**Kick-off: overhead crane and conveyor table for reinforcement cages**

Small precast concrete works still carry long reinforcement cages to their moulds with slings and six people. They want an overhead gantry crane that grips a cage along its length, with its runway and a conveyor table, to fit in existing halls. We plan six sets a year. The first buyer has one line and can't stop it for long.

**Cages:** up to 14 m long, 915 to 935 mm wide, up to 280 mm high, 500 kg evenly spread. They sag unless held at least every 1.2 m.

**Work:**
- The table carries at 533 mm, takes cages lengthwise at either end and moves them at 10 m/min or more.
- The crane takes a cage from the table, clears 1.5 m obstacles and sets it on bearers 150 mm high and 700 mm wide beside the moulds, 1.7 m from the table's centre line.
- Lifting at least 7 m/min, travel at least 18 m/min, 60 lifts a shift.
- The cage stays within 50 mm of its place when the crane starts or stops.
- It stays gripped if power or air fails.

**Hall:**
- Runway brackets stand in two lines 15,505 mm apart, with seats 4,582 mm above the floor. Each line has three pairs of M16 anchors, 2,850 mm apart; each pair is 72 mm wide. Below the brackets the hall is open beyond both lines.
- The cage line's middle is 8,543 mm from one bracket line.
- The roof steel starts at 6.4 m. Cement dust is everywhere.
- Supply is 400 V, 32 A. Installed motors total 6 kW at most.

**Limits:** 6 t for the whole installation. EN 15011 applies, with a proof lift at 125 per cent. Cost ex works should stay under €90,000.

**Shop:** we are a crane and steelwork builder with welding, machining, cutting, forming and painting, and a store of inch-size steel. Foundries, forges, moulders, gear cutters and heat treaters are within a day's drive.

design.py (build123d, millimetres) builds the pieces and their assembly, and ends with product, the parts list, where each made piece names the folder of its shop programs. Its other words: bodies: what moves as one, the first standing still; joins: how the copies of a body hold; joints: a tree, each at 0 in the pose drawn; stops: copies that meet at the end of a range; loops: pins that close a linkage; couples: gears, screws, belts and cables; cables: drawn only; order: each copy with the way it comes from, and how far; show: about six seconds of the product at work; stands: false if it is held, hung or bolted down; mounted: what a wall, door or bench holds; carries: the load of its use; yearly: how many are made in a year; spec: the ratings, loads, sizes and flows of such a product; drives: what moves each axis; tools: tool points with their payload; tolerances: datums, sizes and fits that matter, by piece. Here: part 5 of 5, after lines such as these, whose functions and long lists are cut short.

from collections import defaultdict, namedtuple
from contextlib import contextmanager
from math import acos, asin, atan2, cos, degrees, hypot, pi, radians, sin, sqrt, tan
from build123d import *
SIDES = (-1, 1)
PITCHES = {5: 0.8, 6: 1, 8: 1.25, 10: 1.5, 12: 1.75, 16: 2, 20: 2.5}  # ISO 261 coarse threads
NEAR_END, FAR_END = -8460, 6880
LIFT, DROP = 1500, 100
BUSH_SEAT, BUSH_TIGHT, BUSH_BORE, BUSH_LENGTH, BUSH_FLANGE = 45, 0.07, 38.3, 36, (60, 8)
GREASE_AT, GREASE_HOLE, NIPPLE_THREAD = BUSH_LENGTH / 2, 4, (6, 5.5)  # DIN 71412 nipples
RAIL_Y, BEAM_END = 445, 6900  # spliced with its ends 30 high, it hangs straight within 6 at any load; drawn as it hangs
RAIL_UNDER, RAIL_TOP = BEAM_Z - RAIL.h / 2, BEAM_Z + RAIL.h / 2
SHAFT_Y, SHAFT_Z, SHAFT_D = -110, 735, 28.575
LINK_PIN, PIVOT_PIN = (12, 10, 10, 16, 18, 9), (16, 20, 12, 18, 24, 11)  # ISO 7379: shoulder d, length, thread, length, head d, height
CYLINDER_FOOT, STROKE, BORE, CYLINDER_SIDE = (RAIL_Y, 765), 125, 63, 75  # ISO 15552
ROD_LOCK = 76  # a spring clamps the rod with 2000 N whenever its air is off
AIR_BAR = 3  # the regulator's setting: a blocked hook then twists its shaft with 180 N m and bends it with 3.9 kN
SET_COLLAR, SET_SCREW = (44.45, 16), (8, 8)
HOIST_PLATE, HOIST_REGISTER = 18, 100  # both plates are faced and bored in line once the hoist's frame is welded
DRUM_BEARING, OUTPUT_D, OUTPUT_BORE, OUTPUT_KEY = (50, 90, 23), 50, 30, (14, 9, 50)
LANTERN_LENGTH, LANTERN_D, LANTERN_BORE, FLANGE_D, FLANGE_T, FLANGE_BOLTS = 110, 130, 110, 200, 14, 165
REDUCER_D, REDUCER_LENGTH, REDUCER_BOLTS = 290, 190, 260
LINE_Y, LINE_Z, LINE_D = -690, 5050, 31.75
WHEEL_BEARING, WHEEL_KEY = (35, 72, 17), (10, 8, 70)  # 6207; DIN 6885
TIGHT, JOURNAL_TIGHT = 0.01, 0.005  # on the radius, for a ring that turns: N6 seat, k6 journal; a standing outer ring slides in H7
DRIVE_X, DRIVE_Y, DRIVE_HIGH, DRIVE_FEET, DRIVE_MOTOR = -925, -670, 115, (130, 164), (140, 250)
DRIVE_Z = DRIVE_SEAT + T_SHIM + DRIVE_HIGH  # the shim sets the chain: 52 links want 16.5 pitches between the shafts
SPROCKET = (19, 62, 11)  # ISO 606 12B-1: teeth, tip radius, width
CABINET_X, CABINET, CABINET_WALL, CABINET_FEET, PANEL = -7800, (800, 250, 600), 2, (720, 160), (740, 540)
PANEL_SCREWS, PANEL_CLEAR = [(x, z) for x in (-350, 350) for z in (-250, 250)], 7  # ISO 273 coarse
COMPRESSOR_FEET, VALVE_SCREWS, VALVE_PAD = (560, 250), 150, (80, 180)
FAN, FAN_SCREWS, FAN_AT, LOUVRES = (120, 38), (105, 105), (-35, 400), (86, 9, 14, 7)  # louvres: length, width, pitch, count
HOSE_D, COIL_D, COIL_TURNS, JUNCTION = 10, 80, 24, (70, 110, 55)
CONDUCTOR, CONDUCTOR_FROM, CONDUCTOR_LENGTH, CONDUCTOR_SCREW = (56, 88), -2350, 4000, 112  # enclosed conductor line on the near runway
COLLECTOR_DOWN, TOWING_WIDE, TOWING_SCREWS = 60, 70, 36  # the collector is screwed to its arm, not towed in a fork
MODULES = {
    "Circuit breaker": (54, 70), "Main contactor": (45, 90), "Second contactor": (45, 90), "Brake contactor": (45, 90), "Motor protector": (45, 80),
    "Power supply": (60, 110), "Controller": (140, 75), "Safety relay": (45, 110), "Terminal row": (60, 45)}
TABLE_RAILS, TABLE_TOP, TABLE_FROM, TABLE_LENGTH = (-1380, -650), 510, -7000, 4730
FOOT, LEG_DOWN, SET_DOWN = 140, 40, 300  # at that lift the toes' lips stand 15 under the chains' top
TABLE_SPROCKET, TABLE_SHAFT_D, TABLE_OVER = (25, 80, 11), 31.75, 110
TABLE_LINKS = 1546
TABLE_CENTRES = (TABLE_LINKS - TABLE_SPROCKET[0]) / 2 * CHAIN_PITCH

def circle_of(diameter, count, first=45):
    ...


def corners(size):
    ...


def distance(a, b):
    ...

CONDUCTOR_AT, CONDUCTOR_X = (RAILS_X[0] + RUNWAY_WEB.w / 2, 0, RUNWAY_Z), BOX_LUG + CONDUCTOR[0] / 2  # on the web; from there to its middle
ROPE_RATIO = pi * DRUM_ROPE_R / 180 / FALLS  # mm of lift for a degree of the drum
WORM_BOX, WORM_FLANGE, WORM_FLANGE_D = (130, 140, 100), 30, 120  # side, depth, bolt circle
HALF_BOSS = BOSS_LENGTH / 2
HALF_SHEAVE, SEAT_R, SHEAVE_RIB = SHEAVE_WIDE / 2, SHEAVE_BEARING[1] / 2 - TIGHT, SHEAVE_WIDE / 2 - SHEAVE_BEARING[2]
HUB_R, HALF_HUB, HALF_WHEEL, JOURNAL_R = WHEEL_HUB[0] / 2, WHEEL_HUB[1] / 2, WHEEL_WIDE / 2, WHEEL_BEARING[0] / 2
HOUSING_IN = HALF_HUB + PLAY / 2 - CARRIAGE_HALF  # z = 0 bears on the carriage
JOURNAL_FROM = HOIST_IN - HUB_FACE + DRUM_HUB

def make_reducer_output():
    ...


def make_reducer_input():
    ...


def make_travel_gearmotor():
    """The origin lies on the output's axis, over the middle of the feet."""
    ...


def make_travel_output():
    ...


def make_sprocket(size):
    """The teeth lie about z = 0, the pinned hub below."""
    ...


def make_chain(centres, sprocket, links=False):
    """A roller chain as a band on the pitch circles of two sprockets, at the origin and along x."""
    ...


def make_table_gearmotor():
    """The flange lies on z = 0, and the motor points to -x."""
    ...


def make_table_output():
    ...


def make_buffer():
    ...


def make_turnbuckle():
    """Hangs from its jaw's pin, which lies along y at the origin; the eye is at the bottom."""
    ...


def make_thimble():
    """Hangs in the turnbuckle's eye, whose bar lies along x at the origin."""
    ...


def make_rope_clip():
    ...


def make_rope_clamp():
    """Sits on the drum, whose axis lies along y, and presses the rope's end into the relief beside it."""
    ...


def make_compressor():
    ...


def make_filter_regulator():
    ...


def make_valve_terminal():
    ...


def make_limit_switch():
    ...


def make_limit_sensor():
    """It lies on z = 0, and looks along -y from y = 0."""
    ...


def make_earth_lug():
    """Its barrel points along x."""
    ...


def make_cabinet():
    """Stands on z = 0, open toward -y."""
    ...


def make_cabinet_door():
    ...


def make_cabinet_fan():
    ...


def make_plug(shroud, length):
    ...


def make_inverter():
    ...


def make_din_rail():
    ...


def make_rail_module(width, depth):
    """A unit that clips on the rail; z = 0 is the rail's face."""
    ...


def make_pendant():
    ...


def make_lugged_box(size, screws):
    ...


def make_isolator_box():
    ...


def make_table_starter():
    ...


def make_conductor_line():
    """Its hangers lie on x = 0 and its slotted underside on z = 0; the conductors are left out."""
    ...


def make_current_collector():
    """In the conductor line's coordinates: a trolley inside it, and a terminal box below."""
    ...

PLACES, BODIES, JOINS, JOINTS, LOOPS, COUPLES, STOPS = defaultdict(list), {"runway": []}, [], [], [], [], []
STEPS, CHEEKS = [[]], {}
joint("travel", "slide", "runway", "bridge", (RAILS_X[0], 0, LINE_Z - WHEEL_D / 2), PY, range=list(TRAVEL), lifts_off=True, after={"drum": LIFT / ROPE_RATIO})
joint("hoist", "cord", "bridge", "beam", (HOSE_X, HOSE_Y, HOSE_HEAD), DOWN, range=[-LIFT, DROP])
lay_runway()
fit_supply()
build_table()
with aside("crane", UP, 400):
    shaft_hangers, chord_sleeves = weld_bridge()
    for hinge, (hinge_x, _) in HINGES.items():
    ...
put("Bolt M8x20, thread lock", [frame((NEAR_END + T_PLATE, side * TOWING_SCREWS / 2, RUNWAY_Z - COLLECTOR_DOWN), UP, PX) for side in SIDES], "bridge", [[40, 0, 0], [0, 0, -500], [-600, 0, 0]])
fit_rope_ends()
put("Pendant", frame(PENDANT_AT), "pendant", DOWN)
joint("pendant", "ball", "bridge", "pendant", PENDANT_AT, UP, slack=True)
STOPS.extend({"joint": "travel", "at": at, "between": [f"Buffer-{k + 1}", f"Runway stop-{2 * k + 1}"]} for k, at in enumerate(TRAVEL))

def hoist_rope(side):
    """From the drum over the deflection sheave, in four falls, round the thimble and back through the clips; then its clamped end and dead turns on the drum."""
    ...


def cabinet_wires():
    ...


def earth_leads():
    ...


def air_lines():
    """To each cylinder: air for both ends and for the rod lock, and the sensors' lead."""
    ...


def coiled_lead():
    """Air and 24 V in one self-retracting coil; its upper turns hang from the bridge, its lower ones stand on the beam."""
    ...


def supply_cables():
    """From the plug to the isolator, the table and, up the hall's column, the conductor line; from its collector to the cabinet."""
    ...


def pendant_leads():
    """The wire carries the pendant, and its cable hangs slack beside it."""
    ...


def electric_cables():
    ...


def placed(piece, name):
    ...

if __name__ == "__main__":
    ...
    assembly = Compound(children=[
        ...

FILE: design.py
        *placed(make_reducer_output(), "Hoist reducer output"),  # Hoist reducer output
        *placed(make_reducer_input(), "Hoist reducer input"),  # Hoist reducer input
        *placed(make_rope_clamp(), "Rope clamp"),  # Rope clamp
        *placed(make_travel_gearmotor(), "Travel gearmotor"),  # Travel gearmotor
        *placed(make_travel_output(), "Travel gearmotor shaft"),  # Travel gearmotor shaft
        *placed(make_sprocket(SPROCKET), "Travel sprocket"),  # Travel sprocket
        *placed(make_chain(distance((LINE_Y, LINE_Z), (DRIVE_Y, DRIVE_Z)), SPROCKET), "Travel chain"),  # Travel chain
        *placed(make_sprocket(TABLE_SPROCKET), "Table sprocket"),  # Table sprocket
        *placed(make_chain(TABLE_CENTRES, TABLE_SPROCKET, links=True), "Table chain"),  # Table chain
        *placed(make_table_gearmotor(), "Table gearmotor"),  # Table gearmotor
        *placed(make_table_output(), "Table gearmotor output"),  # Table gearmotor output
        *placed(make_buffer(), "Buffer"),  # Buffer
        *placed(make_turnbuckle(), "Turnbuckle"),  # Turnbuckle
        *placed(make_thimble(), "Thimble"),  # Thimble
        *placed(make_rope_clip(), "Rope clip"),  # Rope clip
        *placed(make_compressor(), "Compressor"),  # Compressor
        *placed(make_filter_regulator(), "Filter regulator"),  # Filter regulator
        *placed(make_valve_terminal(), "Valve terminal"),  # Valve terminal
        *placed(make_limit_switch(), "Travel limit switch"),  # Travel limit switch
        *placed(make_cabinet(), "Cabinet"),  # Cabinet
        *placed(make_cabinet_door(), "Cabinet door"),  # Cabinet door
        *placed(make_cabinet_fan(), "Cabinet fan"),  # Cabinet fan
        *placed(make_plug(63, 46), "Crane plug"),  # Crane plug
        *placed(make_limit_sensor(), "End limit sensor"),  # End limit sensor
        *placed(make_limit_sensor(), "Working limit sensor"),  # Working limit sensor
        *placed(make_earth_lug(), "Earth lug"),  # Earth lug
        *placed(make_inverter(), "Hoist inverter"),  # Hoist inverter
        *placed(make_inverter(), "Travel inverter"),  # Travel inverter
        *placed(make_din_rail(), "DIN rail"),  # DIN rail
        *placed(make_rail_module(*MODULES["Circuit breaker"]), "Circuit breaker"),  # Circuit breaker
        *placed(make_rail_module(*MODULES["Main contactor"]), "Main contactor"),  # Main contactor
        *placed(make_rail_module(*MODULES["Second contactor"]), "Second contactor"),  # Second contactor
        *placed(make_rail_module(*MODULES["Brake contactor"]), "Brake contactor"),  # Brake contactor
        *placed(make_rail_module(*MODULES["Motor protector"]), "Motor protector"),  # Motor protector
        *placed(make_rail_module(*MODULES["Power supply"]), "Power supply"),  # Power supply
        *placed(make_rail_module(*MODULES["Controller"]), "Controller"),  # Controller
        *placed(make_rail_module(*MODULES["Safety relay"]), "Safety relay"),  # Safety relay
        *placed(make_rail_module(*MODULES["Terminal row"]), "Terminal row"),  # Terminal row
        *placed(make_pendant(), "Pendant"),  # Pendant
        *placed(make_lugged_box(JUNCTION, VALVE_SCREWS), "Junction box"),  # Junction box
        *placed(make_isolator_box(), "Supply box"),  # Supply box
        *placed(make_table_starter(), "Table starter"),  # Table starter
        *placed(make_conductor_line(), "Conductor line"),  # Conductor line
        *placed(make_current_collector(), "Current collector"),  # Current collector
    ])

# ================================================================ the product
YELLOW, BLUE, MAROON, GREY = "#e3bf1c paint", "#2d6494 paint", "#5c2f3a paint", "#6f777d paint"
S355, S235, C45, CRMO = "structural steel S355", "mild steel S235", "steel C45", "alloy steel 42CrMo4"
IRON, BRONZE, ACETAL = "ductile iron", "phosphor bronze", "acetal (POM)"


def made(material, finish, *names):
    return {name: {"folder": name.lower().replace(" ", "_").replace("-", "_"), "material": material, "finish": finish} for name in names}


def bought(name, grams, finish, material="steel", threads=()):
    return {"bought": name, "grams": grams, "finish": finish, "material": material, **({"threads": list(threads)} if threads else {})}

def thread(d, start, end, male=False):
    return {"male": male, "d": d, "pitch": PITCHES[d], "from": list(start), "to": list(end)}


def shoulder_screw(size, grams):
    return bought(f"shoulder screw ISO 7379 {size[0]} x {size[1]} M{size[2]}, thread lock", grams, "blackened steel", threads=[thread(size[2], (0, 0, 0), (0, 0, -size[3]), True)])


def seats(band, d, *heights):
    """Fits of a turned piece. A tight size is drawn with its interference, so its band lies evenly about it."""
    return {"general": "ISO 2768-mK", "features": [{"at": [d / 2, 0, z], "size": band, "ra": 1.6} for z in heights]}


TRAVEL_DRIVE = "helical geared motor 400 V 0.75 kW, output 210 N m at 32 rpm, with brake and encoder"
HOIST_MOTOR = "hoist motor 400 V 3.2 kW 2900 rpm at 100 Hz, brake 60 N m, encoder"
HOIST_GEAR = "three-stage helical hoist reducer 63.4:1, hollow output, geared limit switch"
TABLE_DRIVE = "worm geared motor 400 V 0.55 kW, output 150 N m at 23 rpm, hollow shaft, encoder"
AIR_CYLINDER = f"air cylinder ISO 15552 bore {BORE} x stroke {STROKE}, at {AIR_BAR} bar, with spring-applied rod lock 2000 N (rod {ROD_LOCK} longer), rear eye, rod eye, reed position sensors"
CONDUCTOR_LINE = f"enclosed conductor line 400 V 40 A, ten poles, {CONDUCTOR_LENGTH} long, with hangers, end feed and collector trolley"

product = {
    "name": "Lattice-bridge gantry crane with knee-guided gripper beam",
    "yearly": 6,
    "pieces": {
        **made(S355, YELLOW, "Near bottom chord", "Far bottom chord", "Middle bottom chord", "Inner bottom chord", "Long top chord", "Short top chord", "Near end strut", "Far end strut", "Truss post", "Long diagonal", "Short diagonal"),
        **made(S355, YELLOW, "Cross brace", "Half brace", "Cross tie", "Strut tie", "Ladder tie", "Cross bearer", "Cabinet pad", "Base beam", "Short base beam", "Joint plate", "Compressor deck", "Anchor lug", "Chord sleeve"),
        **made(S235, YELLOW, "Ladder stile", "Ladder rung", "Grab rail", "Cable bracket", "Switch bracket", "Chain guard", "Knee guard", "Valve pad", "Sensor conduit", "Conduit post"),
        **made(S235, YELLOW, "Bearer cap", "Base beam cap", "Hoist side plate", "Towing arm"),
        **made(S355, YELLOW, "Knee arm", "Pinned boss", "Knee boss", "End beam rail", "Middle beam rail", "Beam rung", "Rail sleeve", "Bearing post", "Pivot lug", "Cylinder lug"),
        **made(S355, YELLOW, "Hook lever", "Short link", "Long link", "Crank", "Cylinder lever", "Sheave cheek", "Deflector cheek", "Hoist motor plate", "Hoist reducer plate", "Shaft hanger", "Travel drive base"),
        **made(S355, YELLOW, "Carriage inner plate", "Carriage outer plate", "Carriage top plate", "Carriage bottom plate", "Buffer plate", "Wheel bearing housing", "Sleeve coupling"),
        **made(C45, YELLOW, "Sheave", "Line shaft", "Driven line shaft", "Upper hinge shaft", "Lower hinge shaft", "Knee shaft"),  # the shafts are painted after fitting, not before
        **made(CRMO, YELLOW, "Gripper shaft A", "Gripper shaft B", "Gripper shaft C", "Gripper shaft D"),
        **made(S235, "dark grey paint", "Knee brace", "Knee guard stay", "Chain guide"),
        **made(S355, GREY, "Rope drum", "Idle drum hub", "Driven drum hub", "Motor lantern"),
        **made(C45, "zinc steel", "Knee collar", "Sheave axle", "Sheave spacer", "Table drive shaft", "Table idler shaft"),
        **made(C45, "blackened steel", "Driven axle", "Idle axle", "Quill shaft"),
        **made(IRON, "blackened steel", "Travel wheel"),
        **made(BRONZE, "bronze", "Hinge bush", "Bearing block", "Guide shoe"),
        **made(ACETAL, "black plastic", "Shaft bush", "Table bush"),
        **made(S355, MAROON, "Runway flange", "Runway top flange", "Runway web", "Runway rail", "Runway stop"),
        **made(S235, BLUE, "Table rail", "Table tie", "Front table leg", "Rear table leg", "Foot plate", "Leg cap", "Table end plate"),
        **made(S235, "#a9aca8 paint", "Table cover"),
        **made(S235, "zinc steel", "Mounting panel", "Drive shim"),
        **made(S235, GREY, "Rope keeper"),
        **made(S235, MAROON, "Limit flag"),
        **made(S235, BLUE, "Take-up plate", "Take-up block", "Jack lug", "Sprocket hood", "Hood tray", "Hood wall", "Switch post", "Switch panel"),
        **made(S355, "dark grey paint", "Middle chain track", "End chain track"),
        **made(S235, "steel", "Earth pad"),
        "Bolt M8x12, thread lock": {"bought": "ISO4017 M8x12"},
        "Bolt M8x20, thread lock": {"bought": "ISO4017 M8x20"},
        "Bolt M8x25, thread lock": {"bought": "ISO4017 M8x25"},
        "Bolt M10x25, thread lock": {"bought": "ISO4017 M10x25"},
        "Bolt M10x30, thread lock": {"bought": "ISO4017 M10x30"},
        "Bolt M10x35, thread lock": {"bought": "ISO4017 M10x35"},
        "Bolt M12x25, thread lock": {"bought": "ISO4017 M12x25"},
        "Bolt M12x30": {"bought": "ISO4017 M12x30"},
        "Bolt M12x35, thread lock": {"bought": "ISO4017 M12x35"},
        "Bolt M12x50": {"bought": "ISO4017 M12x50"},
        "Screw M5x8, thread lock": {"bought": "ISO4762 M5x8"},
        "Screw M5x10, thread lock": {"bought": "ISO4762 M5x10"},
        "Screw M5x12": {"bought": "ISO4762 M5x12"},
        "Screw M5x50": {"bought": "ISO4762 M5x50"},
        "Screw M6x16": {"bought": "ISO4762 M6x16"},
        "Screw M8x55, thread lock": {"bought": "ISO4762 M8x55"},
        "Set screw M8x8, thread lock": {"bought": "ISO4026 M8x8"},
        "Jack screw, thread lock": {"bought": "ISO4762 M8x55"},
        "Washer M12": {"bought": "ISO7089 M12"},
        "Dowel": {"bought": "ISO2338 12x24"},
        "Grease nipple": bought("grease nipple DIN 71412 A M6", 3, "zinc steel", threads=[thread(NIPPLE_THREAD[0], (0, 0, 0), (0, 0, -NIPPLE_THREAD[1]), True)]),
        "Conduit grommet": bought("push-in rubber cable grommet for a 9.5 mm hole", 1, "black rubber", "rubber"),
        "Nut M12": {"bought": "ISO7040 M12"},
        "Axle nut": {"bought": "ISO7040 M20"},
        "Link screw": shoulder_screw(LINK_PIN, 35),
        "Pivot screw": shoulder_screw(PIVOT_PIN, 83),
        "Boss pin": bought("spring pin ISO 8752 10 x 70", 28, "blackened steel"),
        "Sprocket pin": bought("spring pin ISO 8752 10 x 60", 24, "blackened steel"),
        "Lever pin": bought("spring pin ISO 8752 8 x 60", 15, "blackened steel"),
        "Coupling pin": bought("spring pin ISO 8752 8 x 50", 13, "blackened steel"),
        "Rope guard pin": bought("spring pin ISO 8752 8 x 60", 15, "blackened steel"),
        "Wheel key": bought("parallel key DIN 6885 A 10 x 8 x 70", 43, "steel"),
        "Quill key": bought("parallel key DIN 6885 A 6 x 6 x 28", 8, "steel"),
        "Set collar": bought("set collar, 1 1/8 inch bore", 110, "blackened steel", threads=[thread(8, (SHAFT_D / 2, 0, SET_COLLAR[1] / 2), (SET_COLLAR[0] / 2, 0, SET_COLLAR[1] / 2))]),
        "Sheave bearing outer ring": {"bought": "BEARING 6004"},
        "Sheave bearing inner ring": {"bought": "BEARING 6004"},
        "Wheel bearing outer ring": bought("ball bearing 6207-2RS 35 x 72 x 17", 200, "steel"),
        "Wheel bearing inner ring": bought("ball bearing 6207-2RS 35 x 72 x 17", 90, "steel"),
        "Drum bearing outer ring": bought("self-aligning ball bearing 2210-2RS 50 x 90 x 23", 380, "steel"),
        "Drum bearing inner ring": bought("self-aligning ball bearing 2210-2RS 50 x 90 x 23", 190, "steel"),
        "Air cylinder": bought(AIR_CYLINDER, 3500, "#8d9088 paint", "aluminium"),
        "Piston rod": bought(AIR_CYLINDER, 1200, "chrome"),
        "Hoist motor": bought(HOIST_MOTOR, 32000, "#4f555e paint", "aluminium", [thread(10, (x, y, 0), (x, y, 20)) for x, y in circle_of(FLANGE_BOLTS, 4, 0)]),
        "Hoist motor rotor": bought(HOIST_MOTOR, 11000, "steel"),
        "Hoist coupling": bought("flexible jaw coupling, size 24, keyed, with set screws", 900, "steel"),
        "Hoist reducer": bought(HOIST_GEAR, 34000, GREY, "aluminium", [thread(12, (x, y, 0), (x, y, 22)) for x, y in circle_of(REDUCER_BOLTS, 4)]),
        "Hoist reducer output": bought(HOIST_GEAR, 2200, "steel"),
        "Hoist reducer input": bought(HOIST_GEAR, 550, "steel"),
        "Rope clamp": bought("drum rope clamp for 7 mm rope", 130, "zinc steel"),
        "Travel gearmotor": bought(TRAVEL_DRIVE, 28000, "#8b9497 paint", "cast iron"),
        "Travel gearmotor shaft": bought(TRAVEL_DRIVE, 750, "steel"),
        "Travel sprocket": bought("sprocket ISO 606 12B-1, 19 teeth, finished bore", 1300, "blackened steel"),
        "Travel chain": bought("roller chain ISO 606 12B-1, 52 links", 1150, "blackened steel"),
        "Table sprocket": bought("sprocket ISO 606 12B-1, 25 teeth, finished bore", 1900, "blackened steel"),
        "Table chain": bought(f"roller chain ISO 606 12B-1, {TABLE_LINKS} links", 34000, "blackened steel"),
        "Table gearmotor": bought(TABLE_DRIVE, 15000, GREY, "aluminium", [thread(8, (x, y, 0), (x, y, 16)) for x, y in circle_of(WORM_BOX[2], 4)]),
        "Table gearmotor output": bought(TABLE_DRIVE, 1400, "steel"),
        "Buffer": bought("rubber crane buffer 80 x 80, M12 stud", 550, "black rubber", "rubber", [thread(12, (0, 0, 0), (0, 0, -12), True)]),
        "Turnbuckle": bought("turnbuckle M20, jaw and eye, with lock nuts", 2100, "#b9a94a paint"),
        "Thimble": bought("rope thimble DIN 6899 for 7 mm rope", 45, "zinc steel"),
        "Rope clip": bought("wire rope clip EN 13411-5 for 7 mm rope", 80, "zinc steel"),
        "Compressor": bought("oil-free compressor 400 V 1.1 kW 8 bar, with 6 l receiver, safety valve and pressure switch", 34000, "#5b7580 paint", "aluminium"),
        "Filter regulator": bought(f"air filter regulator G1/2, locked at {AIR_BAR} bar, with dump valve 24 V and pressure switch, on an M16 stem", 1250, "#30364a plastic", "aluminium", [thread(16, (0, 0, 0), (0, 0, -9), True)]),
        "Valve terminal": bought("valve terminal 24 V 6 W, four bistable 5/2 valves, four 3/2 valves for the rod locks, and sensor inputs", 1400, "dark grey plastic", "aluminium"),
        "Travel limit switch": bought("cross limit switch 24 V, four positions", 450, "dark grey plastic", "plastic"),
        "Cabinet": bought("steel enclosure 800 x 600 x 250 with hinges, filter louvres, earth stud and cable glands", 20000, "light grey paint", threads=[*(thread(6, (x, CABINET[1] / 2 - 20, CABINET[2] / 2 + z), (x, CABINET[1] / 2 - 4, CABINET[2] / 2 + z)) for x, z in PANEL_SCREWS), *(thread(6, (x, -CABINET[1] / 2, CABINET[2] / 2 + z), (x, 14 - CABINET[1] / 2, CABINET[2] / 2 + z)) for x, z in corners((CABINET[0] - 20, CABINET[2] - 20)))]),
        "Cabinet door": bought("enclosure front 800 x 600 with hinges and earth stud", 7600, "light grey paint"),
        "Cabinet fan": bought("fan 24 V 6 W, 120 x 38, 180 m3/h", 260, "black plastic", "plastic", [thread(5, (x, y, 0), (x, y, 12)) for x, y in corners(FAN_SCREWS)]),
        "Crane plug": bought("plug IEC 60309 400 V 32 A, five poles", 260, "#a3261e plastic", "plastic"),
        "End limit sensor": bought("inductive safety sensor 24 V, 40 x 40 x 118, range 20, with cable gland", 230, "#2f5f46 plastic", "plastic"),
        "Working limit sensor": bought("inductive sensor 24 V, 40 x 40 x 118, range 20, with cable gland", 230, "#2f5f46 plastic", "plastic"),
        "Earth lug": bought("ring terminal M8 for a 10 mm2 earth lead", 6, "tin", "copper"),
        "Hoist inverter": bought("inverter 400 V 4 kW with cooling fan, brake resistor, brake output and safe torque off", 2600, "dark grey plastic", "plastic"),
        "Travel inverter": bought("inverter 400 V 1.1 kW with cooling fan, brake resistor, brake output and safe torque off", 2000, "dark grey plastic", "plastic"),
        "DIN rail": bought("top-hat rail EN 60715 35 x 7.5", 150, "zinc steel"),
        "Circuit breaker": bought("circuit breaker 400 V 20 A, three poles, rail clip", 350, "light grey plastic", "plastic"),
        **dict.fromkeys(("Main contactor", "Second contactor"), bought("contactor 400 V 25 A, coil 24 V, mirror contact, rail clip", 480, "light grey plastic", "plastic")),
        "Brake contactor": bought("contactor 400 V 9 A, four poles, coil 24 V, mirror contact, rail clip", 420, "light grey plastic", "plastic"),
        "Motor protector": bought("motor circuit breaker 400 V 2.5 to 4 A, rail clip", 280, "light grey plastic", "plastic"),
        "Power supply": bought("power supply 400 V to 24 V 5 A, rail clip", 650, "light grey plastic", "plastic"),
        "Controller": bought("PLC 24 V, 32 inputs, 16 outputs and a drive bus, rail clip", 560, "light grey plastic", "plastic"),
        "Safety relay": bought("safety relay 24 V, four two-channel inputs, eight outputs and a feedback loop, rail clip", 320, "light grey plastic", "plastic"),
        "Terminal row": bought("row of terminals 4 mm2 with earth, rail clip", 180, "light grey plastic", "plastic"),
        "Pendant": bought("pendant 24 V with two-channel emergency stop button, reset, key switch and strain wire", 1000, "#e3bf1c plastic", "plastic"),
        "Junction box": bought("junction box 24 V with terminals and G3/8 air connector", 350, "black plastic", "plastic"),
        "Supply box": bought("enclosed isolator switch 400 V 32 A, lockable, with earth terminal and cable glands", 900, "light grey plastic", "plastic"),
        "Table starter": bought("enclosed inverter 400 V 0.75 kW with fuses, motor protection, encoder input, safe torque off, emergency stop button and cable glands", 3800, "light grey plastic", "plastic"),
        "Conductor line": bought(CONDUCTOR_LINE, 10000, "grey plastic", "plastic"),
        "Current collector": bought(CONDUCTOR_LINE, 1500, "dark grey plastic", "plastic", [thread(8, *((NEAR_END - CONDUCTOR_AT[0] - depth, side * TOWING_SCREWS / 2, -COLLECTOR_DOWN) for depth in (0, 12))) for side in SIDES]),
    },
    "bodies": BODIES,
    "joins": JOINS,
    "joints": JOINTS,
    "stops": STOPS,
    "loops": LOOPS,
    "couples": COUPLES,
    "drives": [
        {"joint": "travel", "by": ["Travel gearmotor-1", "Travel gearmotor shaft-1"], "rated": 2000, "peak": 3600, "speed": 333, "brake": True},
        {"joint": "drum", "by": ["Hoist motor-1", "Hoist motor rotor-1"], "rated": 625, "peak": 1100, "speed": 274, "brake": True},
        *({"joint": f"grip {letter}", "by": [f"Air cylinder-{k}", f"Piston rod-{k}"], "rated": 840, "peak": 935, "speed": 100, "brake": True} for k, letter in enumerate("ABCD", 1)),
        {"joint": "table drive", "by": ["Table gearmotor-1", "Table gearmotor output-1"], "rated": 150, "peak": 250, "speed": 140},
    ],
    "tools": [{"on": "Middle beam rail-1", "at": [0, -RAIL_Y, RAIL_UNDER], "payload_kg": 500}],
    # Supply rails, all from the plug through the lockable isolator on the switch post (5 x 4 mm2):
    #   400 V three-phase -> table starter (0.75 kW, own fuses) -> table gearmotor, 1.6 A, and its encoder by one hybrid cable
    #   400 V three-phase -> conductor line -> 20 A breaker -> main and second contactor in series -> hoist inverter (4 kW, 9.5 A), travel inverter (1.1 kW, 3 A)
    #   400 V three-phase, 3 A, from the second contactor -> motor protector -> compressor, through its own pressure switch, cable "compressor"
    #   24 V, 5 A from the power supply -> controller, safety relay, encoders, limit switches, valves, cabinet fan
    # Hoist and travel motors with their encoders: their inverters, hybrid cables "hoist motor" and "travel motor".
    # Both spring brakes: each inverter's brake output, through two poles of the brake contactor, cables "hoist brake" and "travel brake".
    # Safety relay, inputs: the stop buttons on the pendant and on the table starter, the emergency hoist limits, the end limit sensor.
    #   It drops both mains contactors and the brake contactor, and resets only if their mirror contacts have closed. It takes the torque off
    #   all three inverters, and opens the dump valve: the beam's air is vented and the rod locks clamp the hooks where they stand.
    #   The pendant's key switch bridges a tripped limit while it is held, and the controller then allows only the way back.
    # Table link, six poles of the conductor line: two for the starter's stop button, two for its safe torque off, 0 V, and the controller's
    #   permit to run, which it gives only while the hooks are open or raised.
    # Geared hoist limits (working and emergency, top and bottom): terminal row, then controller and safety relay, cable "hoist limit".
    # Working travel limits: controller, cables "front limit" and "rear limit". Each stops only its own way, and the flag's edge homes the encoder.
    # Cross limit switch: controller, cable "zone limit"; it is spare for strikers with which a hall bars a zone.
    # Valves and the cylinders' reed sensors: controller, cable "valves" and the coiled lead, which also carries the air.
    #   A rod lock gets air only during a stroke. The hoist inverter's torque tells overload and slack rope; the hooks open only when the weight is off.
    # Controller, 25 of 32 inputs: 8 reed sensors, 6 buttons, key, reset, 2 hoist, 2 travel and 2 zone limits, air pressure, motor protector, safety relay.
    #   13 of 16 outputs: 8 valve coils, 4 rod locks, the table's permit. Both crane inverters are on its bus.
    # Earth: a core in each power cable, a pole of the conductor line, and leads to the cabinet, its door, the bridge, the runway and the table.
    # Cables and air lines are tied to their brackets and to the beam's rail; the ties are left out
    "cables": [*hoist_rope(-1), *hoist_rope(1), coiled_lead(), *supply_cables(), *pendant_leads(), *electric_cables(), *cabinet_wires(), *earth_leads(), *air_lines()],
    "order": STEPS[0],
    "show": [
        {"move": {f"grip {letter}": STROKE for letter in "ABCD"}, "seconds": 0.8},
        {"move": {"drum": LIFT / ROPE_RATIO}, "seconds": 2},
        {"move": {"travel": sum(TABLE_RAILS) / 2}, "seconds": 1.2},
        {"move": {"drum": SET_DOWN / ROPE_RATIO}, "seconds": 1.4},
        {"move": {f"grip {letter}": 0 for letter in "ABCD"}, "seconds": 0.6},
        {"move": {"table drive": 360}, "seconds": 0.6},
    ],
    "carries": [{"on": [f"Hook lever-{k + 1}" for k in range(len(PLACES["Hook lever"]))], "newtons": 4905}],
    "tolerances": {
        "Sheave": seats("JS6", 2 * SEAT_R, -HALF_SHEAVE / 2, HALF_SHEAVE / 2),
        "Wheel bearing housing": seats("H7", WHEEL_BEARING[1], HOUSING_IN + WHEEL_BEARING[2] / 2),
        "Motor lantern": seats("H7", DRUM_BEARING[1], -HOIST_PLATE / 2),
        "Idle drum hub": seats("js6", DRUM_BEARING[0] + 2 * JOURNAL_TIGHT, JOURNAL_FROM + DRUM_BEARING[2] / 2),
        "Hinge bush": seats("js6", BUSH_SEAT + BUSH_TIGHT, GREASE_AT / 2),
        "Knee boss": seats("JS6", BUSH_SEAT, -HALF_BOSS / 2),
        **dict.fromkeys(("Chord sleeve", "Rail sleeve"), seats("JS6", BUSH_SEAT, GREASE_AT / 2)),
        **dict.fromkeys(("Driven axle", "Idle axle"), seats("js6", WHEEL_BEARING[0] + 2 * JOURNAL_TIGHT, HALF_HUB + WHEEL_BEARING[2] / 2)),
    },
    "stands": False,
    "mounted": ["Runway flange-1", "Runway flange-2", *(f"Foot plate-{k + 1}" for k in range(len(PLACES["Foot plate"])))],
    "spec": {"grams": 5200000, "volts": 400, "watts": 6000},
}
